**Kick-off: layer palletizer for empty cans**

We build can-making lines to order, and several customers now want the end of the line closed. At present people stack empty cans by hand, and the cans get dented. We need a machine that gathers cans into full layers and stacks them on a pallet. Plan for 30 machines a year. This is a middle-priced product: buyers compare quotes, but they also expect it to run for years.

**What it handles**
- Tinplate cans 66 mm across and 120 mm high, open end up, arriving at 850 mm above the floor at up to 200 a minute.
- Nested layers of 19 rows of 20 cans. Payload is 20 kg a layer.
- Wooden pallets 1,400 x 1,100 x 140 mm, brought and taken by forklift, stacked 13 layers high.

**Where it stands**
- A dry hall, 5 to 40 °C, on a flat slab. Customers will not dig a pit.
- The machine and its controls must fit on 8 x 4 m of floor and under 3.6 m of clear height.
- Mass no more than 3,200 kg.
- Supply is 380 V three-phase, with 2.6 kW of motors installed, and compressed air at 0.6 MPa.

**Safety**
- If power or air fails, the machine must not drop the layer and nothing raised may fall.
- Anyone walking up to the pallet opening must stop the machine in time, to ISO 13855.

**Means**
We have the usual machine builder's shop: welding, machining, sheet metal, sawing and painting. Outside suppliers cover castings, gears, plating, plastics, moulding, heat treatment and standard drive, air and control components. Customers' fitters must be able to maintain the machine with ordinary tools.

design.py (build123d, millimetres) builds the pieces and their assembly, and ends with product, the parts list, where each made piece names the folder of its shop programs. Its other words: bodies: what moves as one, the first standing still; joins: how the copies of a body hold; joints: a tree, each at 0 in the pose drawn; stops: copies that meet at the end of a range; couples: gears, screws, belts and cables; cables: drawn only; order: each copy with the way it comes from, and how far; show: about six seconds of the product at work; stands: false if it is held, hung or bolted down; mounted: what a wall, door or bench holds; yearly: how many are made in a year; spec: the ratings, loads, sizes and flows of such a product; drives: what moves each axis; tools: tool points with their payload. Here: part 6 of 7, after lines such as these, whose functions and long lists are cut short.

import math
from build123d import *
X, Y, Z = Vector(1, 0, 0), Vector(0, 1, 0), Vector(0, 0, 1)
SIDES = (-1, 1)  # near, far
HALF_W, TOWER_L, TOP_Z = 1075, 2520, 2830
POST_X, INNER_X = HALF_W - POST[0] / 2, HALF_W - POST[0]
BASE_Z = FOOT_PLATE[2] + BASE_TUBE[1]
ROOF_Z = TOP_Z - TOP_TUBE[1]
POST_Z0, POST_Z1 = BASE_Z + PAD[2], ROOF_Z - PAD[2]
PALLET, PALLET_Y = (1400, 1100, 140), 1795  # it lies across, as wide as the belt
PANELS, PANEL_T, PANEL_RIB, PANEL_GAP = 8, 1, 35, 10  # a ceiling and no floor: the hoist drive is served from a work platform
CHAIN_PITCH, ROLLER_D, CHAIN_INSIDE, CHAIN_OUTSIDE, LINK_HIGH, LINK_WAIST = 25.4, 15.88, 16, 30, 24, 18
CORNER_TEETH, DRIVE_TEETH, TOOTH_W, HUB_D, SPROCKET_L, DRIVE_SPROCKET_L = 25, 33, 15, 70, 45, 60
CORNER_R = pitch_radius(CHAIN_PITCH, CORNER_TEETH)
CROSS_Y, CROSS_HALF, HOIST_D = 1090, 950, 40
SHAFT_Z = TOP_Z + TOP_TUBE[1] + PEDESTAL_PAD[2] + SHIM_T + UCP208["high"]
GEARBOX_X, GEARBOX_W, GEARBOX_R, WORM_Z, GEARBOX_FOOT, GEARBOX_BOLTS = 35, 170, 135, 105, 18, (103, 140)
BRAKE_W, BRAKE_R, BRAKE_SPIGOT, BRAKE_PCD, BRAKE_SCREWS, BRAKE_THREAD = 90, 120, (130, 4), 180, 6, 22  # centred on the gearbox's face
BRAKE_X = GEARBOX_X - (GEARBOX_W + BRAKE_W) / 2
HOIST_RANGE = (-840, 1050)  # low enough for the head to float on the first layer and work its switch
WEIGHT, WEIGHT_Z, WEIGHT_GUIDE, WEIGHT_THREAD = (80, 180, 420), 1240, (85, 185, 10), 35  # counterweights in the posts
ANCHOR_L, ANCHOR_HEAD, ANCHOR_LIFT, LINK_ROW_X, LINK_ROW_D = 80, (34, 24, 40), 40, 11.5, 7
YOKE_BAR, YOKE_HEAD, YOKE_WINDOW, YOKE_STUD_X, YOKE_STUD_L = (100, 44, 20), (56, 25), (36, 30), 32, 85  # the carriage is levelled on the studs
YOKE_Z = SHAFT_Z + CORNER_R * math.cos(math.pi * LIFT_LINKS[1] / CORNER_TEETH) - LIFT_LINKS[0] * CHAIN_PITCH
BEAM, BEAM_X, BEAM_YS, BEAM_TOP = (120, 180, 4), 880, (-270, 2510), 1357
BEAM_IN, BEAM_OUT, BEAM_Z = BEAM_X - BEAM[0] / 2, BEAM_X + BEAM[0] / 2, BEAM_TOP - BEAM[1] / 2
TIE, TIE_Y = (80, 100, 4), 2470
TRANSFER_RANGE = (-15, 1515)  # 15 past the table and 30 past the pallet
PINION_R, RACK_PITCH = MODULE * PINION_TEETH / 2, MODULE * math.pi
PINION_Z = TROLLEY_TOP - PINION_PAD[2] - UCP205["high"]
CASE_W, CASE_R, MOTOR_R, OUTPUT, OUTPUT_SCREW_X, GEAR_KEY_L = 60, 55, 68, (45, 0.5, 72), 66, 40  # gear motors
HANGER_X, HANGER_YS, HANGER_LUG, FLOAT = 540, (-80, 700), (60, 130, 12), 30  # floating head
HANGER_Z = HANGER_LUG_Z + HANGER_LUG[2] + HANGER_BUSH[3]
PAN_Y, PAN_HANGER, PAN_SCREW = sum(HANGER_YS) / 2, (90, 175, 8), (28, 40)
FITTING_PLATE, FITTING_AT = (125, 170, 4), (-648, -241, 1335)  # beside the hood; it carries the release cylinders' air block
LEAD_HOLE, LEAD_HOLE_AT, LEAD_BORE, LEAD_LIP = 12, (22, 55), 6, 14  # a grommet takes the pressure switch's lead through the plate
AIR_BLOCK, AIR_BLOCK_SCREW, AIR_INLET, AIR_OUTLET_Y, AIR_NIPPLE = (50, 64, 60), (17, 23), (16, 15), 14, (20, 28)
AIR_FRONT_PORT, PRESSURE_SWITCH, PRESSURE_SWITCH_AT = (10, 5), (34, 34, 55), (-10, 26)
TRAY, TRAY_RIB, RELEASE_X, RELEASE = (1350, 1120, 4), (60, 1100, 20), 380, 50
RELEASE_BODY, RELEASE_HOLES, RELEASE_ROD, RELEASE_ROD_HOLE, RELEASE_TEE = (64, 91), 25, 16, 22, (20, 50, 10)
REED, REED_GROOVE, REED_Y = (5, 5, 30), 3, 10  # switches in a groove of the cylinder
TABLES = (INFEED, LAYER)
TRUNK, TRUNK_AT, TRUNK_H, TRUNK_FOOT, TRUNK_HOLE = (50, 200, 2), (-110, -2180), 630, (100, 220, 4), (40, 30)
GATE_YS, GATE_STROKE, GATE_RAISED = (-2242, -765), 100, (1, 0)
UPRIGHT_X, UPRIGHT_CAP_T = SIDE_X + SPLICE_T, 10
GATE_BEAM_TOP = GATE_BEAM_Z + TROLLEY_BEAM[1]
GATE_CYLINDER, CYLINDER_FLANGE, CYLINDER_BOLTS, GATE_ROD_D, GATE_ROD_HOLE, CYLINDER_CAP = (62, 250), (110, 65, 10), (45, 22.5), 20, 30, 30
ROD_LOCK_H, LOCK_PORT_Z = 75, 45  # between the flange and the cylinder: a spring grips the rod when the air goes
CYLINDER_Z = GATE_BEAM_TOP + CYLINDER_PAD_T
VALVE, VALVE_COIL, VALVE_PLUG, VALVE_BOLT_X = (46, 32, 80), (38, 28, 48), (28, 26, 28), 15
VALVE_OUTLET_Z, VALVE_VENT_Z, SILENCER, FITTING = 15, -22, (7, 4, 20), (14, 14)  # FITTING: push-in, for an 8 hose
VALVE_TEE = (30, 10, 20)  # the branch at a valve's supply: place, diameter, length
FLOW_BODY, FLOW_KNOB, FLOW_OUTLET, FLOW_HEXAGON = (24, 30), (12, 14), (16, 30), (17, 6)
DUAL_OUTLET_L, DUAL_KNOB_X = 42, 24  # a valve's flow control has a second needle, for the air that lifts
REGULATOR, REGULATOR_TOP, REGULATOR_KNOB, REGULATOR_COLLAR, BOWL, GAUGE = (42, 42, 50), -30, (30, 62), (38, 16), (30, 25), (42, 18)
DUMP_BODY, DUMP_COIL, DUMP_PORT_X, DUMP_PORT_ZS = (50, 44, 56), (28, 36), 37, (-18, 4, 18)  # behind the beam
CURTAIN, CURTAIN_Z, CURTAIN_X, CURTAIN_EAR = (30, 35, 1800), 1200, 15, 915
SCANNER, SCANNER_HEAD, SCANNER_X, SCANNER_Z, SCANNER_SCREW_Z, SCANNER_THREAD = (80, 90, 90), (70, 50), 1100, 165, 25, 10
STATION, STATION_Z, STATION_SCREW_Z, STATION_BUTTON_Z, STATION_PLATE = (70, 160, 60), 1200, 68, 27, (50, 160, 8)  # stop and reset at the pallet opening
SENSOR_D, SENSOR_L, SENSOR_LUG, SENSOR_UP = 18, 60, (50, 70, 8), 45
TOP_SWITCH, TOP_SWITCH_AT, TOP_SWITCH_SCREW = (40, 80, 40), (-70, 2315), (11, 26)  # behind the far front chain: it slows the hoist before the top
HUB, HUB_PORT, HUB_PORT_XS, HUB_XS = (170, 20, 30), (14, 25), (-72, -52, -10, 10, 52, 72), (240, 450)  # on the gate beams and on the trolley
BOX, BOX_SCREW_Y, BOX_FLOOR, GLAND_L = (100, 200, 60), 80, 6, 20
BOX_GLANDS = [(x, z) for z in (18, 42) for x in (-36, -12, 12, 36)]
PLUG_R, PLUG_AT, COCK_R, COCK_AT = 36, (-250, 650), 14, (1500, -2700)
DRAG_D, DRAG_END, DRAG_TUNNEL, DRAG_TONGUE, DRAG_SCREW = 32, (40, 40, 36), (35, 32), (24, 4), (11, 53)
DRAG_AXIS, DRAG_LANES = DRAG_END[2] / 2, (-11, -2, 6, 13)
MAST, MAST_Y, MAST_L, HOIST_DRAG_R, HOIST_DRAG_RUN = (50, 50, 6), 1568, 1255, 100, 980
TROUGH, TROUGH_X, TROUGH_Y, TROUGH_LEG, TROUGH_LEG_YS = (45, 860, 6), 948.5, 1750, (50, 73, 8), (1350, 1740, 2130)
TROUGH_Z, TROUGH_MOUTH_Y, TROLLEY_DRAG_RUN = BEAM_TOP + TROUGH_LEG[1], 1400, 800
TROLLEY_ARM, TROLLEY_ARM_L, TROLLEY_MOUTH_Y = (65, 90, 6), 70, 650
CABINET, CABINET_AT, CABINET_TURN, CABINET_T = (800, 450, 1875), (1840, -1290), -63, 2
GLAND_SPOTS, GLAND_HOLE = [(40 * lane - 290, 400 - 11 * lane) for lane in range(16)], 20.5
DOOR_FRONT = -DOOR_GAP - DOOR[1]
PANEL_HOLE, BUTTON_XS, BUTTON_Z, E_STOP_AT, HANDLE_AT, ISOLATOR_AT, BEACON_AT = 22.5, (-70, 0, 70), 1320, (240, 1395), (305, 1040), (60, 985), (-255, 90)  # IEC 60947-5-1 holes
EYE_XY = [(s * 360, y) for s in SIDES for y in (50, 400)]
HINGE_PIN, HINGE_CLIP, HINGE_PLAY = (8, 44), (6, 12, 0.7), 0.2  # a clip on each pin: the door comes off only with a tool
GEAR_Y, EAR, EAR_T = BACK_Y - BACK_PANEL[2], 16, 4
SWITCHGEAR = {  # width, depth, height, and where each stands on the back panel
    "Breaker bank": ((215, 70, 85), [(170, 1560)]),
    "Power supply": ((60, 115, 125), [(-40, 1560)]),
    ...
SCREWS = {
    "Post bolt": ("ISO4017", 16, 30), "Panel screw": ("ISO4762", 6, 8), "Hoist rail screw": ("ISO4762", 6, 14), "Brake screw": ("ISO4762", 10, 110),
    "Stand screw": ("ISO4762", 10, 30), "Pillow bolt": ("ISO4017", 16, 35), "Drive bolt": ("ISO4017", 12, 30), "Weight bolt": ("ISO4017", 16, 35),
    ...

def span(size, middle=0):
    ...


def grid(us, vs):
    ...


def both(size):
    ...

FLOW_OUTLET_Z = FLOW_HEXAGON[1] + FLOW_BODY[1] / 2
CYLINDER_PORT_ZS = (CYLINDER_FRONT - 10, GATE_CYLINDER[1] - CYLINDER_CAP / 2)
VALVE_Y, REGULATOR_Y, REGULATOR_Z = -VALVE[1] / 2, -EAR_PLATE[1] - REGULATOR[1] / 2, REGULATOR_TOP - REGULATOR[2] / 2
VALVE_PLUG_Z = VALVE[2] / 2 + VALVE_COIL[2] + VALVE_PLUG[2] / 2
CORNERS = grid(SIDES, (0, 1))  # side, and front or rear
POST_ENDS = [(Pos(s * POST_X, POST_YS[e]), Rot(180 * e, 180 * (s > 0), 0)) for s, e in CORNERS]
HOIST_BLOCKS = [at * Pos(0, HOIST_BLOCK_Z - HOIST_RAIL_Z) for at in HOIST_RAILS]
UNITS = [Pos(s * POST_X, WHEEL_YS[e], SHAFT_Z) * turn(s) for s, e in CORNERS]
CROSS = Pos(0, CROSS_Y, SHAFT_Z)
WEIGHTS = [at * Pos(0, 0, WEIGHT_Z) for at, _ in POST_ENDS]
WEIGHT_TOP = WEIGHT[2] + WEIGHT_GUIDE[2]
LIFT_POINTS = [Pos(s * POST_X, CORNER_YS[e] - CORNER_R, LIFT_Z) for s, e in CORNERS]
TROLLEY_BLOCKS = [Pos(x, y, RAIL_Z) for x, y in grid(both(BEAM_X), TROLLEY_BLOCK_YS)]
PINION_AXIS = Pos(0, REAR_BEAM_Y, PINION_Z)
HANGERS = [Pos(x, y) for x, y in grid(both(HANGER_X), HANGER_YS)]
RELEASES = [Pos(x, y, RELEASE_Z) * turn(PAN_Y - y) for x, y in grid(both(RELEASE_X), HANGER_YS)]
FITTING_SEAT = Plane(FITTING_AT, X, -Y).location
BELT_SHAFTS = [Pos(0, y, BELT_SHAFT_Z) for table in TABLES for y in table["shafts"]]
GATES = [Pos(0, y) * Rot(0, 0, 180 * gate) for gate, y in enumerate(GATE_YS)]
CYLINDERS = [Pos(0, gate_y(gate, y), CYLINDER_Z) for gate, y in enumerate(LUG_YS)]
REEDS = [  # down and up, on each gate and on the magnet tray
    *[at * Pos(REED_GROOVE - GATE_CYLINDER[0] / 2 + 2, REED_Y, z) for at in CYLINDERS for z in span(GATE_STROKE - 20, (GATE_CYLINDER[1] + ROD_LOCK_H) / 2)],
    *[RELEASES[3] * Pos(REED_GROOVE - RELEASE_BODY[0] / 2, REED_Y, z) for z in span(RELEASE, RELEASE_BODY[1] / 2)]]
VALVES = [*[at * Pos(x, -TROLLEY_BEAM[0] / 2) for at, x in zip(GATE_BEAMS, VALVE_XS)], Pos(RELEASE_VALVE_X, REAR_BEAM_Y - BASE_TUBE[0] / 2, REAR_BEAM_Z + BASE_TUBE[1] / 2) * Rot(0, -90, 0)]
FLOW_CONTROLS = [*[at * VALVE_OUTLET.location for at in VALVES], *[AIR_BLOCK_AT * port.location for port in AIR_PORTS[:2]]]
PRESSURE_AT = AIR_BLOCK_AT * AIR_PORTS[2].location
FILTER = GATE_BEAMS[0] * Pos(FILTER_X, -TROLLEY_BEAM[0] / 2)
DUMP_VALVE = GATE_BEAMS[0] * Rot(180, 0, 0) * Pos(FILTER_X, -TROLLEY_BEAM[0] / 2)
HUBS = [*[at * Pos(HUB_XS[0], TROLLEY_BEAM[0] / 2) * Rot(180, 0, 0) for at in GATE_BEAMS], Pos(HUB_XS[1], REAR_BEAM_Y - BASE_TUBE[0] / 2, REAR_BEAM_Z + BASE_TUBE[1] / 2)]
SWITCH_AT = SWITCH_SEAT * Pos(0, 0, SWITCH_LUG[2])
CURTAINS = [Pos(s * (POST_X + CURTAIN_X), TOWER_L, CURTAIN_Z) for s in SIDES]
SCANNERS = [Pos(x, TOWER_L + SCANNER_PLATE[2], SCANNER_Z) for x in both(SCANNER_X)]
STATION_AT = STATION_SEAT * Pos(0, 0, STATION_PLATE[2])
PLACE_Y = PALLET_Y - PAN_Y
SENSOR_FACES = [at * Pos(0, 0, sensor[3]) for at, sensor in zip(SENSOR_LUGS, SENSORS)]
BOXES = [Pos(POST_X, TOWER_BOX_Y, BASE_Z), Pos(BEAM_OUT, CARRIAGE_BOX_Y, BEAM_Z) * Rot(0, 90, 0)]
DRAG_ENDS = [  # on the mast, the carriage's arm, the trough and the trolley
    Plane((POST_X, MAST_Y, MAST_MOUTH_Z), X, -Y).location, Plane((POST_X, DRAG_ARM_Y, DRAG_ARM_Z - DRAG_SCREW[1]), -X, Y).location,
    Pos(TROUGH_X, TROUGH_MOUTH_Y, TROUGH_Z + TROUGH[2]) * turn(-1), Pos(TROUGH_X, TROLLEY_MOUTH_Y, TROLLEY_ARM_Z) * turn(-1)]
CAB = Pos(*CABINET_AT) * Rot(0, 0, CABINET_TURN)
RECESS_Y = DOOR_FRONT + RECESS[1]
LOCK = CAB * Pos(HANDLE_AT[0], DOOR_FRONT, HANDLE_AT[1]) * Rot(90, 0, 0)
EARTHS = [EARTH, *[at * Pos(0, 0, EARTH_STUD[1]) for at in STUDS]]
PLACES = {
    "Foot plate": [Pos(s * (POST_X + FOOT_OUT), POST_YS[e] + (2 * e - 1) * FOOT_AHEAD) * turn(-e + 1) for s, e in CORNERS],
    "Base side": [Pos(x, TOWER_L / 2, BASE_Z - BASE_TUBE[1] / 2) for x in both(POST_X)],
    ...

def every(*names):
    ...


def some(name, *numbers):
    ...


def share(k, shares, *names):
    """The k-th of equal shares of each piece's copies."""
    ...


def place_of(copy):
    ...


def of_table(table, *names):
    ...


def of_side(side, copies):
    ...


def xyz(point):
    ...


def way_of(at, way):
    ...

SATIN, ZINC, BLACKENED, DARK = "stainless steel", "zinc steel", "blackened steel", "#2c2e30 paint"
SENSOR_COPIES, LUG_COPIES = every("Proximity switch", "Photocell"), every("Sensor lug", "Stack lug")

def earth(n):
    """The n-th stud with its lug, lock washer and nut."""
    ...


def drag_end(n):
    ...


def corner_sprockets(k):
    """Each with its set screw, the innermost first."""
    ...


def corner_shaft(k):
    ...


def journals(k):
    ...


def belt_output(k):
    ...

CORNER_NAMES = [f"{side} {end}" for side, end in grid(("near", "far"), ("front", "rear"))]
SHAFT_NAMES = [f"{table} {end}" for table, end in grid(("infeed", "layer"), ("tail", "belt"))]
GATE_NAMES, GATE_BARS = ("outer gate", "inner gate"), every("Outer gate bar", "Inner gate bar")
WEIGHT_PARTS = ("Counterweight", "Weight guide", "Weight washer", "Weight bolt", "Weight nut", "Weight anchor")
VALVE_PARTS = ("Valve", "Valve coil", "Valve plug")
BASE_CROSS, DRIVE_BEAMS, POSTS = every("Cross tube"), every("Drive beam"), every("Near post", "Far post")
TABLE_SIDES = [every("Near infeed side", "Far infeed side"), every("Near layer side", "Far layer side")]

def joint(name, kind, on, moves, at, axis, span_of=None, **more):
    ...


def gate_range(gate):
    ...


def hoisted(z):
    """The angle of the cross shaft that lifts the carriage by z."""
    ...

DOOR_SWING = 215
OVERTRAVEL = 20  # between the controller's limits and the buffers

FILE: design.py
JOINTS = [
    joint("hoist drive", "hinge", "frame", "cross shaft", CROSS, X, (hoisted(HOIST_RANGE[1] - OVERTRAVEL), hoisted(HOIST_RANGE[0] + OVERTRAVEL)), after={"transfer": PLACE_Y}),
    joint("hoist", "slide", "frame", "carriage", HOIST_BLOCKS[0], Z, HOIST_RANGE, after={"transfer": PLACE_Y}),
    joint("transfer", "slide", "carriage", "trolley", TROLLEY_BLOCKS[0], Y, TRANSFER_RANGE),
    joint("float", "slide", "trolley", "head", HANGERS[0] * Pos(0, 0, HANGER_Z), Z, (0, FLOAT), holds_by="load"),
    joint("release", "slide", "head", "magnets", RELEASES[0], Z, (0, RELEASE)),
    joint("pinion shaft", "hinge", "trolley", "pinion shaft", PINION_AXIS, X),
    *[joint(f"{name} wheel", "hinge", "frame", f"{name} wheel", at, X) for name, at in zip(CORNER_NAMES, UNITS)],
    *[joint(f"{name} weight", "cord", "frame", f"{name} weight", at * Pos(LINK_ROW_X, 0, POST_Z1), -Z, HOIST_RANGE) for name, (at, _) in zip(CORNER_NAMES, POST_ENDS)],
    *[joint(name, "hinge", "frame", name, at, X) for name, at in zip(SHAFT_NAMES, BELT_SHAFTS)],
    *[joint(f"roller {k + 1}", "hinge", "frame", f"roller {k + 1}", at, X) for k, at in enumerate(PLACES["Return roller"])],
    *[joint(name, "slide", "frame", name, CYLINDERS[k], Z, gate_range(k)) for k, name in enumerate(GATE_NAMES)],
    joint("door", "hinge", "frame", "door", PLACES["Hinge pin"][0], -Z, (0, DOOR_SWING), after={"handle": 90}),
    joint("handle", "hinge", "door", "handle", LOCK, way_of(LOCK, -Z), (0, 90), holds_by=["Lock barrel-1", "Lock handle-1"]),
]
STOPS = [
    {"joint": "hoist", "at": HOIST_RANGE[0], "between": ["Near beam-1", "Hoist buffer-1"]},
    {"joint": "hoist", "at": HOIST_RANGE[1], "between": ["Hoist buffer-5", "Top side-1"]},
    *[{"joint": "transfer", "at": at, "between": [f"Trolley block-{3 * k + 1}", f"Buffer-{k + 1}"]} for k, at in enumerate(TRANSFER_RANGE)],
    {"joint": "float", "at": 0, "between": ["Hanger pin-1", "Hanger bush-1"]},
    {"joint": "float", "at": FLOAT, "between": ["Hanger post-1", "Hanger bush-1"]},
    *[{"joint": "release", "at": at, "between": ["Release rod-1", "Release cylinder-1"]} for at in (0, RELEASE)],
    *[{"joint": name, "at": at, "between": share(k, 2, "Gate rod", "Gate cylinder")} for k, name in enumerate(GATE_NAMES) for at in gate_range(k)],
]
COUPLES = [
    *[{"follows": f"{side} rear wheel", "drive": "hoist drive", "between": share(k, 2, "Driven sprocket", "Drive sprocket"), "belt": f"Drive chain-{k + 1}",
       "ratio": DRIVE_TEETH / CORNER_TEETH} for k, side in enumerate(("near", "far"))],
    *[{"follows": f"{side} front wheel", "drive": f"{side} rear wheel", "between": share(k, 2, "Timing sprocket"), "belt": f"Timing chain-{k + 1}",
       "ratio": 1} for k, side in enumerate(("near", "far"))],
    *[{"follows": f"{name} weight", "drive": f"{name} wheel", "ratio": -math.radians(CORNER_R), "drum": f"Lift sprocket-{k + 1}"} for k, name in enumerate(CORNER_NAMES)],
    {"follows": "hoist", "drive": "near rear weight", "ratio": 1, "cable": True},
    {"follows": "pinion shaft", "drive": "transfer", "ratio": -math.degrees(1 / PINION_R), "between": ["Pinion-1", "Rack-1"]},
    *[{"follows": SHAFT_NAMES[2 * k], "drive": SHAFT_NAMES[2 * k + 1], "between": list(pair), "belt": belt}
      for k, belt in enumerate(every("Infeed belt", "Layer belt")) for pair in zip(share(2 * k, 4, "Belt sprocket"), share(2 * k + 1, 4, "Belt sprocket"))],
]
DRIVES = [
    {"joint": "hoist drive", "by": ["Hoist gearbox-1", "Hoist output-1"], "rated": 800, "peak": 1200, "speed": 75, "brake": True},
    {"joint": "transfer", "by": ["Transfer motor-1", "Transfer output-1"], "rated": 1050, "peak": 1570, "speed": 300, "brake": True},
    {"joint": "release", "by": ["Release cylinder-1", "Release rod-1"], "rated": 4000, "peak": 4000, "speed": 100},
    # Air lifts a gate; it comes down by its own weight, throttled, and presses with less than 150 N. Without air its rod lock holds it
    *[{"joint": name, "by": share(k, 2, "Gate cylinder", "Gate rod"), "rated": 980, "peak": 980, "speed": 200, "brake": True} for k, name in enumerate(GATE_NAMES)],
    *[{"joint": name, "by": share(k, 2, "Belt motor", "Belt output"), "rated": 100, "peak": 150, "speed": 200} for k, name in enumerate(SHAFT_NAMES[1::2])],
]


# Order of assembly
def put(copies, way=None, travel=0):
    return [{"put": copies, **({"from": xyz(way), "travel": travel} if way else {})}] if copies else []


def put_by(copies, *moves):
    return [{"put": copies, "path": [xyz(move) for move in moves]}]


def sideways(copies, travel, inward=False):
    return [step for s in SIDES for step in put(of_side(s, copies), X * (-s if inward else s), travel)]


def along_own(copies, way, travel):
    """Copies that come along an axis of their own; those that share a direction go in together."""
    batches = {}
    for copy in copies:
        batches.setdefault(tuple(xyz(way_of(place_of(copy), way))), []).append(copy)
    return [step for direction, batch in batches.items() for step in put(batch, direction, travel)]


def screwed(*lists):
    """Screws and nuts, one list after the other."""
    steps = []
    for copies in lists:
        name = copies[0].rsplit("-", 1)[0]
        steps += along_own(copies, Z, SCREWS[name][2] + 2 if name in SCREWS else 42)
    return steps


def singly(copies):
    return screwed(*[[copy] for copy in copies])


def wound(copies):
    return [{"put": copies, "in_place": "wound"}]


def group(name, *steps):
    return [{"group": name, "steps": [step for several in steps for step in several]}]


def built(name, way, travel, *steps):
    return group(name, *steps) + put([f"@{name}"], way, travel)


def each(steps_of, items):
    return [step for item in items for step in steps_of(item)]


def fit_sensors(*numbers):
    return each(lambda n: along_own([SENSOR_COPIES[n - 1]], -Z, 50) + along_own(some("Sensor nut", n), Z, 65), numbers)


def fit_earths(*numbers):
    return each(lambda n: each(lambda copy: along_own([copy], Z, 20), earth(n)[1:]), numbers)


def fit_drag_ends(*numbers):
    return each(lambda n: along_own(drag_end(n)[:1], Z, 20) + screwed(drag_end(n)[1:]), numbers)


def post(k):
    lower, upper = share(k, 4, "Post flange")
    return built(f"{CORNER_NAMES[k]} post", Z, 100, put([POSTS[k]]), put([lower], -Z, 20), put([upper], Z, 20), put(some("Sensor lug", 1, 2) * (k == 2) + share(k // 2, 2, "Scanner plate") * (k % 2), Y, 20),
                 put(every("Switch lug") * (k == 2), X, 20))


def counterweight(k):
    weight, lower, upper, under, over, bolt, nut, anchor = share(k, 4, *WEIGHT_PARTS)
    return built(f"{CORNER_NAMES[k]} counterweight", Z, 1600, put([weight]), put([lower], -Z, 20), put([upper], Z, 20),
                 put([under], -Z, 10), put([over], Z, 10), screwed([bolt], [nut]), put([anchor], Z, 90))


def corner_unit(k):
    (shaft, key), out = corner_shaft(k), X * CORNERS[k][0]
    wheels = each(lambda pair: put([pair[0]], out, 170) + screwed([pair[1]]), corner_sprockets(k))
    stands = each(lambda n: along_own(some("Bearing outer ring", n) + some("Bearing inner ring", n), X, 20) + along_own(some("Bearing stand", n), X, 25), (2 * k + 1, 2 * k + 2))
    return built(f"{CORNER_NAMES[k]} unit", Z, 100, put([shaft]), put([key], Z, 20), wheels, stands)


def bracket(k):
    return built(f"{CORNER_NAMES[k]} bracket", -Y, 100, put(share(k, 4, "Bracket")), put(share(k, 4, "Bracket top"), Z, 20), put(share(k // 2, 2, "Upper stop post") * (k % 2), Z, 20))


def hang(k):
    """Bolts the k-th bracket to its block and its beam, and sets the anchor in it."""
    nuts = share(k, 4, "Anchor nut")
    return (screwed(*[share(k, 4, name) for name in ("Block washer", "Hoist block screw", "Bracket washer", "Bracket screw")], nuts[:2])
            + put(share(k, 4, "Carriage anchor"), Z, 90) + put(nuts[2:], -Z, 30))


def flow_controls(*numbers):
    return along_own(some("Flow control", *numbers), Z, 15)


def belt_shaft(k):
    return built(f"{SHAFT_NAMES[k]} shaft", X, 100, put(share(k, 4, "Belt tube")), sideways(journals(k), 50), put(share(k, 4, "Belt sprocket"), -X, 1320),
                 screwed(share(k, 4, "Belt set screw")))


def leg_frame(k):
    table, name = TABLES[k], ("infeed", "layer")[k]

    def row(s):
        legs, braces = (of_side(s, of_table(table, part)) for part in ("Leg", "Long brace"))
        return put(legs[:1]) + each(lambda pair: put([pair[0]], Y, 30) + put([pair[1]], Y, 30), zip(braces, legs[1:]))
    return (row(-1) + put(of_table(table, "Cross brace"), X, 30) + built(f"far {name} legs", X, 30, row(1)) + put(of_table(table, "Leg cap"), Z, 20)
            + sideways(of_table(table, "Leg gusset"), 20) + put(of_table(table, "Leg plug"), -Z, 40) + put(of_table(table, "Foot nut"), -Z, 20) + put(of_table(table, "Levelling foot"), -Z, 100))


def belt_table(k):
    table, name, (near, far) = TABLES[k], ("infeed", "layer")[k], TABLE_SIDES[k]
    fittings, strips = of_table(table, "Side boss", "Dead plate nut", "Torque block") + ["Earth stud-4"] * k, every(("Infeed wear strip", "Layer wear strip")[k])
    bed = built(f"{name} bed", Z, 100,
                put([near]), put(of_side(-1, fittings), -X, 20), put(of_table(table, "Tail bearer", "Bearer"), X, 20), put(of_table(table, "Return axle", "Return roller"), X, 20),
                belt_shaft(2 * k), belt_shaft(2 * k + 1), built(f"far {name} side", X, 140, put([far]), put(of_side(1, fittings), X, 20)),
                screwed(of_table(table, "Bearer bolt"), of_table(table, "Roller bolt")), sideways(of_table(table, "Flange bearing", "Flange insert"), 140),
                screwed(of_table(table, "Flange bolt"), of_table(table, "Flange nut"), of_table(table, "Bearing set screw")), put(strips, Z, 30), screwed(of_table(table, "Strip screw")))
    return group(f"{name} table", leg_frame(k), bed, put(of_table(table, "Leg bolt"), -Z, 250), screwed(*[of_side(s, of_table(table, "Leg nut")) for s in SIDES]), wound(every(("Infeed belt", "Layer belt")[k])),
                 built(f"{name} dead plate", Z, 60, put(share(k, 2, "Dead plate")), put(share(k, 2, "Dead plate rib"), -Z, 20)),
                 each(lambda s: put_by(of_side(s, share(k, 2, "Dead plate screw")), X * (-40 * s), Z * -250), SIDES))


def belt_drive(k):
    output, screw, key = belt_output(k)
    return put([key], Z, 20) + put([f"Belt motor-{k + 1}", output], X, 320) + screwed([screw], [f"Belt torque screw-{k + 1}"])


def gate(k):
    name, ahead = GATE_NAMES[k], way_of(GATES[k], Y)

    def own(*names):
        return share(k, 2, *names)

    def upright(s):
        column, lug, cap, *knees = of_side(s, own("Upright", "Guide lug", "Upright cap", "Upright knee"))
        title = f"{name} {('near', 'far')[s > 0]} upright"
        return built(title, X * s, 100, put([column]), put([lug], X * -s, 60), built(f"{title} cap", Z, 140, put([cap]), put(knees, -Z, 20)),
                     screwed(of_side(s, own("Knee screw")), of_side(s, own("Guide lug screw"))))
    facings = put(every("Gate facing"), -ahead, 20) + screwed(every("Facing screw")) if k == 0 else []
    portal = built(f"{name} portal", Z, 300, put([GATE_BARS[k]]), put(own("Gate lug"), -ahead, 20), facings, put(own("Gate lip"), -Z, 20), put(own("Ball bushing"), -Y, 20),
                   screwed(own("Lug screw"), own("Lip screw"), own("Bushing screw")), put(own("Guide rod"), Z, 300),
                   put(own("Clevis"), Z, 60), put(own("Clevis pin"), -ahead, 45), along_own(own("Pin clip"), -X, 30), each(upright, SIDES), screwed(own("Guide screw")),
                   built(f"{name} beam", Z, 100, put(own("Gate beam")), sideways(own("Beam foot"), 20), put(own("Cylinder pad"), Z, 20), put(some("Sensor lug", 9, 10) * (k == 0), Y, 20)),
                   screwed(own("Beam screw")), built(f"{name} cylinder", Z, 360, put(own("Gate cylinder", "Gate rod")), put(own("Rod nut"), -Z, 40)),
                   screwed(own("Cylinder screw")), put(share(k, 3, "Reed switch"), -X, 20))
    return sideways(own("Splice plate"), 40) + screwed(own("Splice screw")) + portal + screwed(own("Upright screw"))


def guard(s):
    lower, upper = of_side(s, every("Guard rail"))
    return built(f"{('near', 'far')[s > 0]} guard", X * s, 100, put([lower]), put(of_side(s, every("Guard upright")), Z, 20), put([upper], Z, 20),
                 put(of_side(s, every("Guard transom")), X * s, 60), put(of_side(s, every("Pane tab")), X * s, 40), put(of_side(s, every("Guard lug")), -Y, 20),
                 put(of_side(s, every("Guard tab")), X * -s, 20), put(of_side(s, every("Station plate")), X, 20))


def panel(k, slide):
    return put_by([f"Roof panel-{k}"], Z * 2, Y * slide, Z * 200)


FRONT = way_of(CAB, -Y)
TOWER = [
    *put(every("Foot plate")), *put(every("Base side"), Z, 100), *put(BASE_CROSS, Z, 100), *put(share(0, 2, "Post pad") + ["Deck-1"], Z, 30),
    *put(every("Pallet guide", "Lower stop post", "Mast") + ["Sensor lug-7", "Earth stud-3"], Z, 30), *put(every("Pallet flare"), Z, 60),
    *each(post, range(4)), *singly(share(0, 2, "Post bolt")),
    *put(every("Hoist rail", "Hoist block"), -Y, 100), *put(every("Hoist rail screw"), -Y, 300), *screwed(some("Hoist buffer", 1, 2, 3, 4)),
    *each(counterweight, range(4)), *along_own(every("Hand cover"), Z, 20), *screwed(every("Cover screw")),
    *built("top frame", Z, 100, put(["Top end-1"]), sideways(every("Top side"), 20), put(["Top end-2"] + DRIVE_BEAMS, Z, 120), put(share(1, 2, "Post pad") + every("Ledge"), -Z, 30),
           put(every("Corner plate", "Drive plate", "Pedestal"), Z, 30), put(every("Pedestal pad") + ["Sensor lug-6"], Z, 30)),
    *singly(share(1, 2, "Post bolt")), *panel(4, 290), *panel(3, -100), *panel(1, 120), *panel(8, -270), *put(some("Roof panel", 2, 5, 6, 7), Z, 200), *screwed(every("Panel screw")),
    *each(corner_unit, range(4)), *screwed(every("Stand washer"), every("Stand screw")), *put(every("Pillow shim"), Z, 20),
    *built("hoist drive", Z, 100, put(every("Cross shaft")), put(every("Gearbox key", "Brake key"), Z, 20), put(every("Hoist gearbox", "Hoist motor", "Hoist output"), X, 1100),
           put(every("Safety brake", "Brake hub"), -X, 950), screwed(every("Brake screw")), sideways(every("Pillow block", "Pillow insert"), 140), put(every("End key"), Z, 20), sideways(every("Drive sprocket"), 70),
           screwed(every("Cross set screw"), some("Sprocket set screw", 11, 12))),
    *screwed(every("Pillow bolt"), every("Drive bolt")), *wound(every("Timing chain", "Drive chain")),
]
TROLLEY = built(
    "trolley", Z, 150, put(["Trolley beam-1"]), put(every("Trolley side"), -Z, 20), put(["Trolley beam-2"] + some("Riser", 1, 2), Z, 20), put(every("Rear beam"), Z, 20),
    put(some("Riser", 3, 4, 5) + every("Torque plate", "Flag"), -Z, 20), put(every("Pinion pad"), -Z, 20), put(every("Hanger lug", "Trolley arm"), Z, 20), put(every("Hanger bush") + ["Sensor lug-5"], Z, 50),
    built("pinion drive", -Z, 150, put(every("Pinion shaft")), put(["Motor key-1"], Z, 20), put(every("Transfer motor", "Transfer output"), X, 1150),
          put(share(2, 3, "Pinion bearing", "Pinion insert"), X, 750), sideways(some("Pinion bearing", 1, 2) + some("Pinion insert", 1, 2), 120),
          put(every("Pinion key"), Z, 20), sideways(every("Pinion"), 60), screwed(every("Trolley set screw"))),
    screwed(every("Pinion bearing washer"), every("Pinion bearing bolt"), every("Trolley torque screw")),
    put(share(2, 3, *VALVE_PARTS, "Sensor hub"), -Y, 20), screwed(share(2, 3, "Valve bolt"), share(4, 5, "Valve screw")), put_by(["Dual flow control-3"], Z * -15, Y * -100))
HEAD = built(
    "head", -Z, 350, put(["Head side-1"]), put(every("Head cross tube"), Z, 20), put(["Head side-2"], -Z, 20), put(every("Hanger post", "Release pad"), Z, 20), sideways(every("Pan hanger"), 20),
    put(every("Release cylinder", "Release rod"), Z, 150), screwed(every("Release screw")), along_own(share(2, 3, "Reed switch"), -X, 20), put(every("Floating joint"), -Z, 30),
    built("magnet tray", -Z, 30, put(every("Magnet tray")), put(every("Tray rib"), Z, 20), put(every("Magnet row"), -Z, 20)),
    built("ribbed pan", -Z, 170, put(every("Face pan")), put(every("Pan rib"), Z, 70), put(every("Pan stay"), Z, 20)), singly(every("Pan screw")), screwed(every("Stay screw")),
    built("hood", -Y, 200, put(every("Hood")), put(every("Fitting plate"), -X, 20), put(every("Hood pane"), Y, 20)), screwed(every("Hood screw")),
    put(every("Lead grommet"), -Y, 15), put(every("Air block"), -Y, 30), screwed(every("Air block screw")), flow_controls(1, 2), put(every("Pressure switch"), Z, 15),
    *[put_by([nut], way_of(place_of(nut), Z) * 12, Y * -250) for nut in every("Hood nut")[::-1]])
RAIL_SCREWS = [{**step, "aside": {copy: [0, 100 if place_of(copy).position.Y < PAN_Y else -30, 0] for copy in every("Trolley block")}} for step in screwed(every("Transfer rail screw"))]
CARRIAGE = [
    *built("carriage", -Y, 2900, put(every("Carriage tie")), sideways(every("Near beam", "Far beam"), 20), put(every("Beam diaphragm"), Y, 50),
           sideways(every("Bracket pad", "Drag arm pad") + some("Sensor lug", 3, 4) + ["Earth stud-5"], 20),
           put(every("Rail seat", "Trough leg"), Z, 20), put(every("Buffer post", "Trough"), Z, 20), put(every("Stack lug"), -Z, 20), sideways(every("Rack seat"), 20, inward=True),
           put(every("Transfer rail", "Trolley block"), Z, 50), put(every("Buffer"), Z, 70), sideways(every("Rack"), 20, inward=True),
           RAIL_SCREWS, screwed(every("Buffer washer"), every("Buffer screw"), every("Rack washer"), every("Rack screw")),
           TROLLEY, screwed(every("Trolley block screw")), HEAD, put(every("Hanger pin"), Z, 100)),
    *sideways(every("Bracket shim"), 10), *sideways(every("Block shim"), 90), *each(bracket, range(4)), *screwed(some("Hoist buffer", 5, 6)), *each(hang, range(4)), *wound(every("Lift chain")),
    *put(every("Top switch"), X, 20), *screwed(every("Top switch screw")),
    *along_own(every("Terminal box"), Z, 20), *screwed(every("Box screw")), *fit_sensors(1, 2, 3, 4, 5, 6, 7, 11),
    *put(every("Drag arm"), X, 20), *screwed(every("Drag arm screw")), *fit_drag_ends(1, 2, 3, 4), *fit_earths(3, 5),
]
LINE = [
    *belt_table(1), *put_by(["@layer table"], Z * 130, Y * -1500), *belt_table(0), *put(["@infeed table"], -Y, 300),
    *built("end stop", Z, 20, put(every("End stop")), put(["Sensor lug-8"], -Y, 20)), *screwed(every("End stop bolt"), every("End stop nut")), *fit_sensors(8), *fit_earths(4),
    *put(every("Side guide"), Z, 30), *screwed(every("Side guide washer"), every("Side guide screw")), *gate(0), *gate(1), *fit_sensors(9, 10),
    *put(every("Torque spacer"), X, 20), *belt_drive(0), *belt_drive(1),
    *each(lambda k: put(share(k, 3, *VALVE_PARTS), -Y, 20) + screwed(share(k, 3, "Valve bolt")), (0, 1)), *along_own(some("Dual flow control", 1, 2), Z, 15), *put(every("Filter regulator", "Regulator knob", "Gauge"), -Y, 20),
    *put(some("Sensor hub", 1, 2) + every("Dump valve"), Y, 20), *screwed(every("Valve screw")[:-2]),
    *built("trunk", -X, 300, put(every("Trunk foot")), put(every("Cable trunk"), Z, 20), put(every("Grommet"), X, 20)),
    *each(guard, SIDES), *screwed(every("Guard screw")), *sideways(every("Guard pane"), 40), *screwed(every("Pane washer"), every("Pane screw")),
    *put(every("Light curtain"), Y, 20), *screwed(every("Curtain screw")),
    *put(every("Scanner"), Y, 20), *put(every("Stop station"), X, 20), *screwed(every("Scanner screw"), every("Station screw")),
]
DOOR_STEPS = group(
    "cabinet door", put(every("Door")), put(every("Door recess") + ["Earth stud-2"], -FRONT, 60), put(every("Hinge socket"), way_of(CAB, -X), 20), screwed(every("Screen nut")), fit_earths(2),
    put(every("Touch screen", "Push button", "Emergency stop"), FRONT, 100), put(every("Lock barrel", "Lock handle"), FRONT, 40), screwed(every("Screen screw"), some("Panel nut", 1, 2, 3, 4, 5)),
    put(every("Latch"), -FRONT, 20), screwed(every("Latch washer"), every("Latch screw")))
CONTROLS = built(
    "cabinet", Z, 100, put(every("Cabinet plinth")), put(share(0, 2, "Cabinet lug"), -Z, 20), put(every("Cabinet shell"), Z, 20), put(every("Cabinet roof"), Z, 20), put(every("Sill", "Back stud"), FRONT, 30),
    put(share(1, 2, "Cabinet lug"), -Z, 20), along_own(["Earth stud-1"], Z, 20), put(every("Hinge pin"), FRONT, 20),
    put(every("Door gasket"), FRONT, 20), put_by(every("Cable gland"), Z * 60, FRONT * 500), screwed(every("Vent nut"), every("Gland nut")), fit_earths(1),
    along_own(every("Isolator", "Beacon", "Lifting eye"), Z, 50), screwed(some("Panel nut", 6, 7)),
    *[put_by([nut], Z * -250, way_of(CAB, X) * (-x / 4), FRONT * 500) for nut, (x, _) in zip(every("Eye nut"), EYE_XY)],
    built("switchgear", FRONT, 500, put(every("Back panel")), screwed(every("Switchgear nut")), put(every(*SWITCHGEAR), FRONT, 20), screwed(every("Switchgear screw")),
          singly([f"Earth {part}-1" for part in ("lug", "lock washer", "screw", "nut")])),
    screwed(every("Back panel screw")), along_own(every("Filter fan", "Outlet filter"), Z, 70), screwed(every("Vent screw")),
    DOOR_STEPS, put_by(["@cabinet door"], Z * (HINGE_PIN[1] + 2), way_of(CAB, -X) * 20.5, FRONT * 150),
    put(every("Hinge clip"), FRONT, 30))
ORDER = [*TOWER, *CARRIAGE, *LINE, *CONTROLS, *put(every("Mains plug", "Air cock"), Z, 50), *put(every("Pallet"), Y, 1500)]


# Chains, cables and hoses
# Ties and clips hold them to the frames every 300; these are left out
def lift_chain(k, row):
    x, y, post_y = UNITS[k].position.X + row, UNITS[k].position.Y, WEIGHTS[k].position.Y
    arc = [["frame", xyz((x, y - CORNER_R * math.cos(a), SHAFT_Z + CORNER_R * math.sin(a))), xyz((0, math.sin(a), math.cos(a)))] for a in (n * math.pi / 4 for n in range(5))]
    pin, cheek = ANCHOR_LIFT + ANCHOR_HEAD[2], UNITS[k].position.X + math.copysign(YOKE_WINDOW[0] / 2, row)
    return {"d": LINK_ROW_D, "finish": BLACKENED, "through": [
        *[["carriage", xyz((at, LIFT_POINTS[k].position.Y, YOKE_Z + up)), xyz(Z)] for at, up in ((cheek, 0), (x, CHAIN_PITCH))], *arc, ["frame", xyz((x, post_y, POST_Z1)), xyz(-Z)],
        [f"{CORNER_NAMES[k]} weight", xyz((x, post_y, WEIGHT_Z + WEIGHT_TOP + pin)), xyz(-Z)]]}


BLACK_SHEATH, GREY_SHEATH, BLUE_HOSE, EARTH_WIRE, BEND = "black rubber", "grey plastic", "#2a5fb0 plastic", "#8fb02a plastic", 5


def cable(d, finish, *way):
    """Runs through corner points, rounded to BEND diameters or to a fourth number; a body's name goes before the points that it carries."""
    body, corners, radii = "frame", [], []
    for item in way:
        if isinstance(item, str):
            body = item
        else:
            x, y, z, radius = (*item, BEND * d)[:4]
            corners.append((body, Vector(x, y, z)))
            radii.append(radius)
    runs = [b - a for (_, a), (_, b) in zip(corners, corners[1:])]
    rooms = [run.length * (0.9 if k in (0, len(runs) - 1) else 0.48) for k, run in enumerate(runs)]
    points = [(*corners[0], runs[0])]
    for (body, corner), radius, before, after, *room in zip(corners[1:], radii[1:], runs, runs[1:], rooms, rooms[1:]):
        back = min(radius * max(math.tan(math.radians(before.get_angle(after)) / 2), 0.4), *room)
        points += [(body, corner - before.normalized() * back, before), (body, corner + after.normalized() * back, after)]
    return {"d": d, "finish": finish, "through": [[body, xyz(point), xyz(run.normalized())] for body, point, run in [*points, (*corners[-1], runs[-1])]]}


def on(at, *points):
    return [(at * Pos(point)).position for point in points]


WIRE_Y, BUS_Y, TERMINAL_ZS = GEAR_Y - 18, GEAR_Y - 30, span(SWITCHGEAR["Terminal strip"][0][2], SWITCHGEAR["Terminal strip"][1][0][1])


def terminal(name, number, dx, side, y=WIRE_Y):
    """A point on top of a device (side 1) or under it (side -1), in the cabinet's frame."""
    (_, _, high), spots = SWITCHGEAR[name]
    return (spots[number - 1][0] + dx, y, spots[number - 1][1] + side * high / 2)


def wire(d, *points):
    return cable(d, GREY_SHEATH, *[point if isinstance(point, str) else on(CAB, point)[0] for point in points])


def jumper(d, start, end, z):
    """From terminal to terminal by a level run at z."""
    return wire(d, start, (*start[:2], z), (*end[:2], z), end)


def drop(d, start, z):
    return wire(d, start, (*start[:2], z))


def field_cable(lane, d, *way, finish=BLACK_SHEATH):
    """From the terminal strip down through the plinth and out over the floor."""
    x, y = GLAND_SPOTS[lane]
    return cable(d, finish, *on(CAB, (x, WIRE_Y, TERMINAL_ZS[0]), (x, WIRE_Y, 330), (x, y, 170), (x, y, d / 2), (-520, y, d / 2)), *way)


def to_roof(lane, d, k, across, *way):
    """Up the far front post and round the outside of the top frame, clear of the chains; then from behind over the roof panels."""
    x, y, z, back = HALF_W + 13, 45 - 14 * k, 2745 + 20 * k, TOWER_L + 30
    return field_cable(lane, d, (1500, y, d / 2), (1200, y, d / 2), (x, y, 150), (x, y, z), (x, TOWER_L - 200, z), (x + 17, back, z), (across + 150, back, z), (across, back + 10, TOP_Z + 35),
                       (across, TOWER_L - 120, TOP_Z + 18), (across, TOWER_L - 260, ROOF_Z + PANEL_RIB + d / 2 + 1), *way)


def gland(box, side, k):
    """The mouth of a terminal box's gland, and a point in line with it."""
    x, z = BOX_GLANDS[k]
    return on(BOXES[box], *[(x, side * (BOX[1] / 2 + GLAND_L + out), z) for out in (0, 90)])


def hub_port(n, k):
    return on(HUBS[n], *[(HUB_PORT_XS[k], -HUB[1] - HUB_PORT[1] - out, 0) for out in (0, 55)])


def hub_end(n):
    return on(HUBS[n], *[(HUB[0] / 2 + out, -HUB[1] / 2, 0) for out in (0, 55)])


def reed_tail(n, out):
    return on(REEDS[n], *[(-REED[0] - more, 0, 0) for more in (0, out)])


def sensor_tail(n, out):
    return on(SENSOR_FACES[n - 1], *[(0, 0, -SENSOR_L - 10 - more) for more in (0, out)])


def sensor_lead(n, out, *way, body="frame"):
    return cable(5, BLACK_SHEATH, body, *sensor_tail(n, out), *way)


def curtain_foot(k):
    return on(CURTAINS[k], (0, CURTAIN[1] - 10, -CURTAIN[2] / 2))[0]


def below(point, z):
    return (point.X, point.Y, z)


def along_base(k):
    """From behind the far front post, inside the mast, to a front gland of the tower box."""
    x, z = INNER_X + 5 + 7 * k, BASE_Z + 4
    return [(x, 800 - 150 * k, z), (x, MAST_Y + 75, z), *gland(0, -1, k)[::-1]]


def round_base(k, foot):
    """From the foot of a curtain or scanner, round the far rear post to a rear gland of the tower box."""
    z, mouth = 30 + 15 * k, gland(0, 1, (0, 1, 2, 6)[k])
    behind = [(-900, TOWER_L + 15, z), (HALF_W + 20, TOWER_L + 20, z)] if foot.X < 0 else [(HALF_W + 35, TOWER_L - 20, z)]
    return cable(6, BLACK_SHEATH, foot, below(foot, z), *behind, (HALF_W + 10, 2400, z), (HALF_W + 10, 2250 + 15 * k, z), (HALF_W + 10, 2200 + 10 * k, mouth[0].Z + 10), *mouth[::-1])


def across_carriage(k):
    """From the trolley's k-th switch along the inside of both beams and the tie to the carriage box."""
    tail, under, z, y = sensor_tail(3 + k, 25), BEAM_TOP - BEAM[1] - 12, 1225 + 10 * k, 720 - 20 * k
    x, mouth = BEAM_IN - 8, gland(1, -1, 3 + 4 * k)
    return cable(5, BLACK_SHEATH, "carriage", *tail, below(tail[1], under), (-x + 5, tail[1].Y, under), (-x, tail[1].Y + 90, z), (-x, TIE_Y - 46, z), (x, TIE_Y - 46, z), (x, y + 90, z),
                 (x - 5, y, under), (mouth[0].X, y, under), (mouth[0].X, y, mouth[0].Z), mouth[0])


def lug_end(n, out=40):
    """A point in line with the n-th earth lug, and the lug's mouth."""
    return on(EARTHS[n], (-21 - out, 0, 3), (-21, 0, 3))


def drag_mouth(n):
    return on(DRAG_ENDS[n - 1], (0, 0, DRAG_AXIS))[0]


def hoist_bow(dx=0):
    """The hanging bow between the mast and the carriage."""
    fixed, moving = drag_mouth(1), drag_mouth(2)
    z = (fixed.Z + moving.Z - HOIST_DRAG_RUN) / 2 - HOIST_DRAG_R
    return [(POST_X + dx, end.Y, z, HOIST_DRAG_R) for end in (fixed, moving)]


def trolley_bow(dx=0):
    """The rolling bow between the trough and the trolley."""
    fixed, moving = drag_mouth(3), drag_mouth(4)
    r = (moving.Z - fixed.Z) / 2
    return [(TROUGH_X + dx, (fixed.Y + moving.Y + TROLLEY_DRAG_RUN) / 2 + r, end.Z, r) for end in (fixed, moving)]


def to_carriage(k, d):
    """From the floor up the back of the mast, and through lane k of the hoist's drag chain."""
    x, y, top = POST_X + DRAG_LANES[k], MAST_Y + 62 + 15 * k, BASE_Z + MAST_L + 85
    return [(1300 + 15 * k, y, d / 2), (1160, y, d / 2), (x, y, 260), (x, y, top), (x, drag_mouth(1).Y, top), *hoist_bow(DRAG_LANES[k]),
            "carriage", (x, drag_mouth(2).Y, (1330, 1380, 1310, 1300)[k])]


def to_trolley(k, y):
    """From y on the carriage through lane k of the trolley's drag chain."""
    x = TROUGH_X + DRAG_LANES[k]
    return [(x, y, drag_mouth(3).Z), *trolley_bow(DRAG_LANES[k]), "trolley", (x, TROLLEY_MOUTH_Y - 130 - 20 * k, drag_mouth(4).Z)]


def fitting(at, spot, way, out):
    """A fitting's mouth, and a point in line with it."""
    return on(at, spot, Vector(spot) + way * out)


def dump_port(side, k, out):
    return fitting(DUMP_VALVE, (side * DUMP_PORT_X, 12 - DUMP_BODY[1], DUMP_PORT_ZS[k]), X * side, out)


def regulator_port(side, out):
    return fitting(FILTER, (side * (REGULATOR[0] / 2 + FITTING[1]), REGULATOR_Y, REGULATOR_Z), X * side, out)


def valve_port(n, side, out):
    """The supply (side 1) or the vent (side -1)."""
    return fitting(VALVES[n], (side * (VALVE[0] / 2 + FITTING[1]), VALVE_Y, VALVE_VENT_Z * (side < 0)), X * side, out)


def flow_outlet(n, out):
    return fitting(FLOW_CONTROLS[n], (DUAL_OUTLET_L if n < len(VALVES) else FLOW_OUTLET[1], 0, FLOW_OUTLET_Z), X, out)


def solenoid(n, out):
    return fitting(VALVES[n], (VALVE_PLUG[0] / 2 + FITTING[1], VALVE_Y, VALVE_PLUG_Z), X, out)


def cylinder_hose(gate, k):
    """To the lower port from the flow control, and to the upper one from the vent."""
    (port, ahead), y, z = (flow_outlet(gate, 25), valve_port(gate, -1, 75))[k], CYLINDERS[gate].position.Y, CYLINDER_Z + CYLINDER_PORT_ZS[k]
    way = ([(130, ahead.Y, z + 30), (95, y, z)], [(120, ahead.Y, GATE_BEAM_TOP + 20), (75, y - 20, z - 100), (75, y, z)])[k]
    return cable(8, BLACK_SHEATH, port, ahead, *way, (GATE_CYLINDER[0] / 2 + 16, y, z))


def lock_hose(gate):
    """From the tee at the valve's supply, round the valve's front, to the cylinder's rod lock."""
    port = fitting(CYLINDERS[gate], (0, -GATE_CYLINDER[0] / 2 - FITTING[1], LOCK_PORT_Z), -Y, 90)
    return cable(8, BLACK_SHEATH, *fitting(VALVES[gate], (VALVE_TEE[0], VALVE_Y - VALVE_TEE[2], 0), -Y, 45), *port[::-1])


def gate_leads(gate):
    """From the hub to the cylinder's two reed switches, and over the beam to the valve."""
    reeds = [cable(3, BLACK_SHEATH, *tail, (tail[1].X, port[1].Y, port[1].Z + 40 + 10 * k), *port[::-1]) for k in (0, 1) for tail, port in [(reed_tail(2 * gate + k, 40), hub_port(gate, k))]]
    port, plug = hub_port(gate, 5), solenoid(gate, 22)
    return [*reeds, cable(5, BLACK_SHEATH, *port, below(port[1], GATE_BEAM_TOP + 12), (plug[1].X, plug[1].Y + 70, GATE_BEAM_TOP + 12), *plug[::-1])]


def tee(k, side):
    return on(Pos(*RELEASES[k].position), (side * RELEASE_TEE[0], RELEASE_TEE[1] * (-1) ** k, RELEASE_TEE[2]))[0]


def down_trunk(k, d, aside=0):
    x, y, z = TRUNK_AT[0] - 12, TRUNK_AT[1] + (k - 0.5) * TRUNK[1] / 2 + aside, TRUNK_FOOT[2] + TRUNK_HOLE[1]
    return [(1250 - 25 * k, -900, d / 2), (1150 - 25 * k, y, d / 2), (150, y, d / 2), (20, y, z), (x, y, z), (x, y, 700), (30, y, 690), (300, y, 640), (UPRIGHT_X + 25, y, 640)]


ISOLATOR_BACK, OUTER_Y, INNER_Y = (CABINET[0] / 2 - 40, *ISOLATOR_AT), *GATE_YS
DOOR_LOOP = [[(-320 + 10 * k, 120, 1150), (-320 + 10 * k, 120, 800), "door", (-280 + 10 * k, 10, 800), (-280 + 10 * k, 10, 1200 - 30 * k)] for k in range(3)]
DEVICE_Y = RECESS_Y + 40

# Rails: 380 V three-phase, 16 A, from the mains plug by isolator, breakers and two contactors in series to the inverters; 24 V, 10 A, from the power supply; air at 0.6 MPa.
# Hoist motor (3.6 A, 5.4 A peak): hoist inverter, cable 12. Its encoder: the same inverter's input, cable 8. Safety brake (2.5 A): safety relay, cable 8.
# Transfer motor (1.1 A) with its encoder: first inverter, hybrid cable 10 by the carriage box. Layer and infeed motors (1.1 A each): second and third inverters, cables 10.
# The hoist and transfer motors' brakes have two cores of their own in the motor's cable, fed by the contactors through the inverter's brake relay.
# Safety relay's inputs: the stop button on the door; by the tower box the stop station, the curtain, both scanners and the final limits (sensors 1 and 2);
# by cables of their own the cross shaft's speed (sensor 6) and the dump valve's pressure switch. It compares that speed with the motor's encoder, and trips on a difference or at 120%.
# Its outputs: both contactors, and with them the motors' brakes; the safety brake; the dump valve (0.15 A), which vents all three air valves and the gates' rod locks. The locks hold the gates, the magnet tray sinks and the magnets keep the cans.
# A scanner stops the machine while someone is in its field. After the curtain or a stop button it stays stopped until the station's reset is pressed from outside.
# PLC inputs: sensors 7 and 8 and the top switch by the tower box; 3, 4 and 11 by the carriage box; 5, the head's pressure switch and the tray's reed switches by the trolley's hub and the carriage box;
# 9, 10 and the gates' reed switches by the gates' hubs, cables 8. PLC outputs (0.15 A each): the gates' valves by those hubs, the release valve, the beacon. Filter fan: 24 V rail.
# A layer: sensors 9 and 10 count the rows, and the infeed stops as the 19th leaves the dead plate. The layer belt draws a gap and the outer gate shuts. A gate lifts only with its belt at rest.
# Every 380 V cable has an earth core; back panel, cabinet, door, tower, tables and carriage each have an earth wire of their own.
# A tee at each gate valve's supply keeps that gate's rod lock open while there is air.
# Air: cock, filter regulator, dump valve, three valves. A gate's lower hose lifts it, and the upper one breathes through the valve's silencer; its dual flow control sets the rise and brakes the fall.
# The release valve feeds the head's air block, by a dual flow control whose meter-out needle brakes the tray's fall. The block's two flow controls set the rise of the front and the rear cylinders, and its pressure switch shows that they are vented before a pick.
CABLES = [
    *[lift_chain(k, row) for k, row in grid(range(4), both(LINK_ROW_X))],
    cable(DRAG_D, "black plastic", drag_mouth(1), *hoist_bow(), "carriage", drag_mouth(2)),
    cable(DRAG_D, "black plastic", "carriage", drag_mouth(3), *trolley_bow(), "trolley", drag_mouth(4)),
    field_cable(0, 12, *on(CAB, (-560, PLUG_AT[1], 6), (-430, PLUG_AT[1], PLUG_R), (*PLUG_AT, PLUG_R))),
    field_cable(2, 10, (1700, -300, 5), *to_carriage(0, 10), *gland(1, 1, 1)[::-1]),
    field_cable(1, 8, (1730, -300, 4), *to_carriage(2, 8), *gland(1, 1, 2)[::-1]),
    field_cable(3, 10, (1670, -300, 5), (1250, 1300, 5), (1130, 1500, 5), (1061, 1600, 150), *gland(0, -1, 3)[::-1]),
    to_roof(4, 12, 2, 145, (145, CROSS_Y + 225, 2775), (145, CROSS_Y + 225, SHAFT_Z + WORM_Z - 35)),
    to_roof(5, 8, 1, GEARBOX_X, (GEARBOX_X, CROSS_Y + 560, 2775), (GEARBOX_X, CROSS_Y + 560, SHAFT_Z + WORM_Z - 29)),
    to_roof(6, 8, 0, BRAKE_X, (BRAKE_X, CROSS_Y + 200, 2775), (BRAKE_X, CROSS_Y + 200, SHAFT_Z), (BRAKE_X, CROSS_Y + BRAKE_R + 8, SHAFT_Z)),
    to_roof(15, 6, 3, 780, (780, CROSS_Y + 260, 2775), *sensor_tail(6, 70)[::-1]),
    field_cable(7, 10, (660, -300, 5), (660, -150, 5), (660, -30, 100), (660, 906, 96), (660, 906, 538)),
    field_cable(8, 8, (1100, -600, 4), (775, INNER_Y + 100, 4), (775, INNER_Y + 100, 1425), (450, INNER_Y + 100, 1425), *hub_end(1)[::-1]),
    field_cable(9, 8, *down_trunk(1, 8, 5), (775, OUTER_Y + 170, 1100), (775, OUTER_Y + 170, 1425), (390, OUTER_Y + 170, 1425), *hub_end(0)[::-1]),
    field_cable(14, 6, *down_trunk(1, 6, -5), (775, OUTER_Y + 140, 1100), (775, OUTER_Y + 140, 1420), *fitting(DUMP_VALVE, (DUMP_COIL[0] / 2, -DUMP_BODY[1] - DUMP_COIL[1] / 2, 0), X, 70)[::-1]),
    field_cable(10, 10, *down_trunk(0, 10), (895, -2230, 430), (895, -2466, 430), (895, -2466, 538)),
    field_cable(11, 6, (1600, -300, 3), (1200, 700, 3), *lug_end(3, 60), finish=EARTH_WIRE),
    field_cable(12, 6, (1100, -570, 3), (790, -600, 3), (790, -600, 600), (770, -380, 720), *lug_end(4, 50), finish=EARTH_WIRE),
    field_cable(13, 6, (1745, -300, 3), *to_carriage(3, 6), *lug_end(5, 45), finish=EARTH_WIRE),
    sensor_lead(1, 34, below(sensor_tail(1, 34)[1], 190), (1020, 400, 100), *along_base(1)),
    sensor_lead(2, 48, (1063, 206, 2250), (1063, 206, 200), (1040, 400, 100), *along_base(2)),
    cable(5, BLACK_SHEATH, *fitting(SWITCH_AT, (0, -TOP_SWITCH[1] / 2 - GLAND_L, TOP_SWITCH[2] / 2), -Y, 22), (1150, -55, 2255), (1155, -40, 2385), (1105, 40, 2410), (1082, 200, 2330), (1053, 212, 2230),
          (1053, 206, 200), (1030, 400, 110), (987, 500, 101), (987, MAST_Y + 75, 101), *gland(0, -1, 5)[::-1]),
    *[across_carriage(k) for k in (0, 1)],
    cable(5, BLACK_SHEATH, "carriage", *gland(1, -1, 0), *to_trolley(3, 860), (600, 460, 1600), *hub_end(2)[::-1]),
    sensor_lead(5, 35, (HUB_XS[1] + 10, 570, 1600), *hub_port(2, 3)[::-1], body="trolley"),
    *[cable(3, BLACK_SHEATH, "head", *tail, (tail[1].X, 760, 1440), "trolley", *hub_port(2, k)[::-1]) for k in (0, 1) for tail in [reed_tail(4 + k, 30)]],
    cable(5, BLACK_SHEATH, "head", *fitting(PRESSURE_AT, (PRESSURE_SWITCH[0] / 2, 0, LEAD_HOLE_AT[1] - AIR_BLOCK[1] / 2), X, 15), (-626, -190, 1390), (-626, -140, 1350), (-626, 760, 1350),
          "trolley", (-605, 800, 1600), (-560, 893, 1600), (300, 893, 1600), (340, 790, 1600), *hub_port(2, 2)[::-1]),
    sensor_lead(7, 40, (800, 1105, 100), (935, 1165, 100), (960, 1600, 110), *gland(0, -1, 4)[::-1]),
    sensor_lead(8, 20, (785, 720, 860), (785, 720, 110), *along_base(0)),
    *[sensor_lead(n, 35, (0, OUTER_Y + 180, 1440 + 3 * n), *hub_port(0, n - 7)[::-1]) for n in (9, 10)],
    *each(gate_leads, (0, 1)),
    sensor_lead(11, 28, (930, PALLET_Y, 1170), (930, 1330, 1170), (965, 1255, 1165), *gland(1, 1, 3)[::-1], body="carriage"),
    *[round_base(2 * k + n, foot) for k in (0, 1) for n, foot in enumerate((*on(SCANNERS[k], (0, SCANNER[1] / 2, -SCANNER[2] / 2)), curtain_foot(k)))],
    cable(6, BLACK_SHEATH, *on(STATION_AT, *[(0, -STATION[1] / 2 - GLAND_L - out, STATION[2] / 2) for out in (0, 100)]), (1130, 2470, 850), (1130, 2470, 440), (1082, 2400, 380), (1082, 2340, 160),
          *gland(0, 1, 7)[::-1]),
    cable(10, BLACK_SHEATH, "carriage", *gland(1, -1, 1), *to_trolley(0, 820), (850, 520, 1600), (760, 580, 1542), (-65, 580, 1542), (-65, 700, 1580), (-65, 840, 1580), (-65, 840, PINION_Z + MOTOR_R + 33)),
    cable(6, BLACK_SHEATH, "carriage", *gland(1, -1, 2), *to_trolley(2, 780), (850, 480, 1627), (850, 720, 1627), (658, 790, 1650), *solenoid(2, 35)[::-1]),
    cable(10, BLACK_SHEATH, (*COCK_AT, COCK_R), (1350, COCK_AT[1], 5), (1200, -2300, 5), (800, -2190, 5), (800, -2190, 1050), (800, -2135, 1240), (680, -2135, 1290), (605, -2180, 1310), *regulator_port(1, 40)[::-1]),
    cable(8, BLACK_SHEATH, *regulator_port(-1, 30), (385, OUTER_Y - 35, 1500), (410, OUTER_Y + 60, 1480), *dump_port(-1, 0, 55)[::-1]),
    cable(8, BLACK_SHEATH, *dump_port(-1, 1, 85), (385, OUTER_Y + 100, 1470), (385, OUTER_Y - 30, 1470), *valve_port(0, 1, 40)[::-1]),
    cable(8, BLACK_SHEATH, *dump_port(1, 1, 230), (792, -2120, 1200), (785, -2050, 745), (720, -1900, 745), (720, -1150, 745), (790, -1000, 800), (790, -900, 1100),
          (775, INNER_Y - 100, 1400), (660, INNER_Y - 86, 1400), (560, INNER_Y - 84, 1452), (420, INNER_Y - 84, 1452), *valve_port(1, 1, 45)[::-1]),
    cable(8, BLUE_HOSE, *dump_port(1, 2, 253), (815, -2160, 1200), (815, -2160, 18), (1715, -300, 18), *to_carriage(1, 8), (POST_X, 1200, 1454),
          *to_trolley(1, 1200), (870, 500, 1611), (870, 790, 1611), (760, 820, 1660), *valve_port(2, 1, 35)[::-1]),
    *[cylinder_hose(gate, k) for gate, k in grid((0, 1), (0, 1))],
    *[lock_hose(gate) for gate in (0, 1)],
    cable(8, BLUE_HOSE, "trolley", *flow_outlet(2, 83), (615, 884, 1640), (560, 912, 1635), (-620, 912, 1635), (-630, 800, 1640),
          "head", (FITTING_AT[0], 780, 1350), *fitting(FITTING_SEAT, (0, AIR_INLET[1], -FITTING[1]), -Z, 100)[::-1]),
    cable(8, BLACK_SHEATH, "head", *flow_outlet(3, 35), (-725, -280, 1222), (-778, -265, 1222), (-780, -220, 1310), (-740, 10, 1320), (-680, -10, 1364), tee(0, -5), tee(0, -1)),
    cable(8, BLACK_SHEATH, "head", *flow_outlet(4, 22), (-715, -320, 1288), (-730, -305, 1208), (-790, -275, 1208), (-792, -225, 1298), (-745, 10, 1305), (-745, 560, 1305), (-690, 610, 1364), tee(1, -5), tee(1, -1)),
    cable(8, BLUE_HOSE, "head", tee(1, 1), tee(3, -1)),
    cable(8, BLUE_HOSE, "head", tee(3, 1), tee(3, 5), tee(2, 5), tee(2, 1)),
    cable(8, BLUE_HOSE, "head", tee(2, -1), tee(0, 1)),
    wire(8, terminal("Terminal strip", 1, 265, 1), (265, WIRE_Y, 600), (300, 60, 700), (300, 60, 981), Vector(ISOLATOR_BACK) - Z * 4),
    wire(8, Vector(ISOLATOR_BACK) + Z * 4, (310, 60, 989), (310, 60, 1150), (310, WIRE_Y, 1400), (310, WIRE_Y, 1680), (230, WIRE_Y, 1680), terminal("Breaker bank", 1, 60, 1)),
    drop(8, terminal("Breaker bank", 1, 60, -1), terminal("Contactor", 1, 0, 1)[2]),
    jumper(8, terminal("Contactor", 1, 0, -1), terminal("Contactor", 2, 12, -1), 1130),
    wire(8, terminal("Contactor", 2, 10, 1), (140, WIRE_Y, 1340), (65, WIRE_Y, 1340), terminal("Inverter", 2, -5, 1)),
    jumper(8, terminal("Inverter", 2, 25, 1), terminal("Inverter", 3, -15, 1), 990),
    jumper(8, terminal("Inverter", 2, -28, 1), terminal("Inverter", 1, 20, 1), 990),
    jumper(8, terminal("Inverter", 1, -25, 1), terminal("Hoist inverter", 1, 40, 1), 1000),
    *[drop(8, terminal(name, n, 20, -1), TERMINAL_ZS[1]) for name, n in (("Hoist inverter", 1), ("Inverter", 1), ("Inverter", 2), ("Inverter", 3))],
    drop(8, terminal("Braking resistor", 1, 0, -1, GEAR_Y - 15), terminal("Hoist inverter", 1, 0, 1)[2]),
    jumper(6, terminal("Breaker bank", 1, -80, 1), terminal("Power supply", 1, 18, 1), 1680),
    jumper(6, terminal("Power supply", 1, -18, 1), terminal("PLC", 1, 60, 1), 1680),
    drop(6, terminal("Power supply", 1, 0, -1), terminal("Safety relay", 1, 0, 1)[2]),
    jumper(5, terminal("Safety relay", 1, 15, -1, BUS_Y), terminal("Contactor", 2, -12, -1, BUS_Y), 1090),
    jumper(5, terminal("Contactor", 2, -12, 1, BUS_Y), terminal("Contactor", 1, -15, 1, BUS_Y), 1310),
    wire(6, terminal("Safety relay", 1, -15, -1, BUS_Y), (-55, BUS_Y, 1060), (5, BUS_Y, 1010), terminal("Terminal strip", 1, 5, 1, BUS_Y)),
    drop(10, terminal("PLC", 1, 65, -1, BUS_Y), TERMINAL_ZS[1]),
    drop(6, terminal("PLC", 1, 5, -1, BUS_Y), terminal("Hoist inverter", 1, 0, 1)[2]),
    wire(5, terminal("PLC", 1, -55, 1), (BEACON_AT[0], WIRE_Y, 1720), (*BEACON_AT, 1720), (*BEACON_AT, CABINET[2] - 40)),
    wire(6, terminal("PLC", 1, -65, -1), (-265, WIRE_Y, 1430), (-320, 120, 1380), *DOOR_LOOP[0], (-230, 100, 1445), (-60, 100, 1445), (-60, DEVICE_Y, 1445)),
    wire(6, terminal("PLC", 1, -45, -1), (-245, WIRE_Y, 1430), (-310, 120, 1360), *DOOR_LOOP[1], (-200, 100, 1250), (BUTTON_XS[0], 100, BUTTON_Z - 5), (BUTTON_XS[0], DEVICE_Y, BUTTON_Z - 5)),
    *[wire(4, "door", (a, DEVICE_Y, BUTTON_Z + 4), (a, 100, BUTTON_Z + 4), (b, 100, BUTTON_Z - 4), (b, DEVICE_Y, BUTTON_Z - 4)) for a, b in zip(BUTTON_XS, BUTTON_XS[1:])],
    wire(6, terminal("Safety relay", 1, -15, 1, BUS_Y), (-55, BUS_Y, 1340), (-300, 120, 1330), *DOOR_LOOP[2], (E_STOP_AT[0], 10, 1140), (E_STOP_AT[0], 70, E_STOP_AT[1]), (E_STOP_AT[0], DOOR_FRONT + 40, E_STOP_AT[1])),
    cable(6, EARTH_WIRE, *on(CAB, terminal("Terminal strip", 1, 170, -1), (170, WIRE_Y, 345)), *lug_end(0)),
    cable(6, EARTH_WIRE, *on(CAB, terminal("Terminal strip", 1, 290, 1), (290, WIRE_Y, 500)), *lug_end(1, 150)),
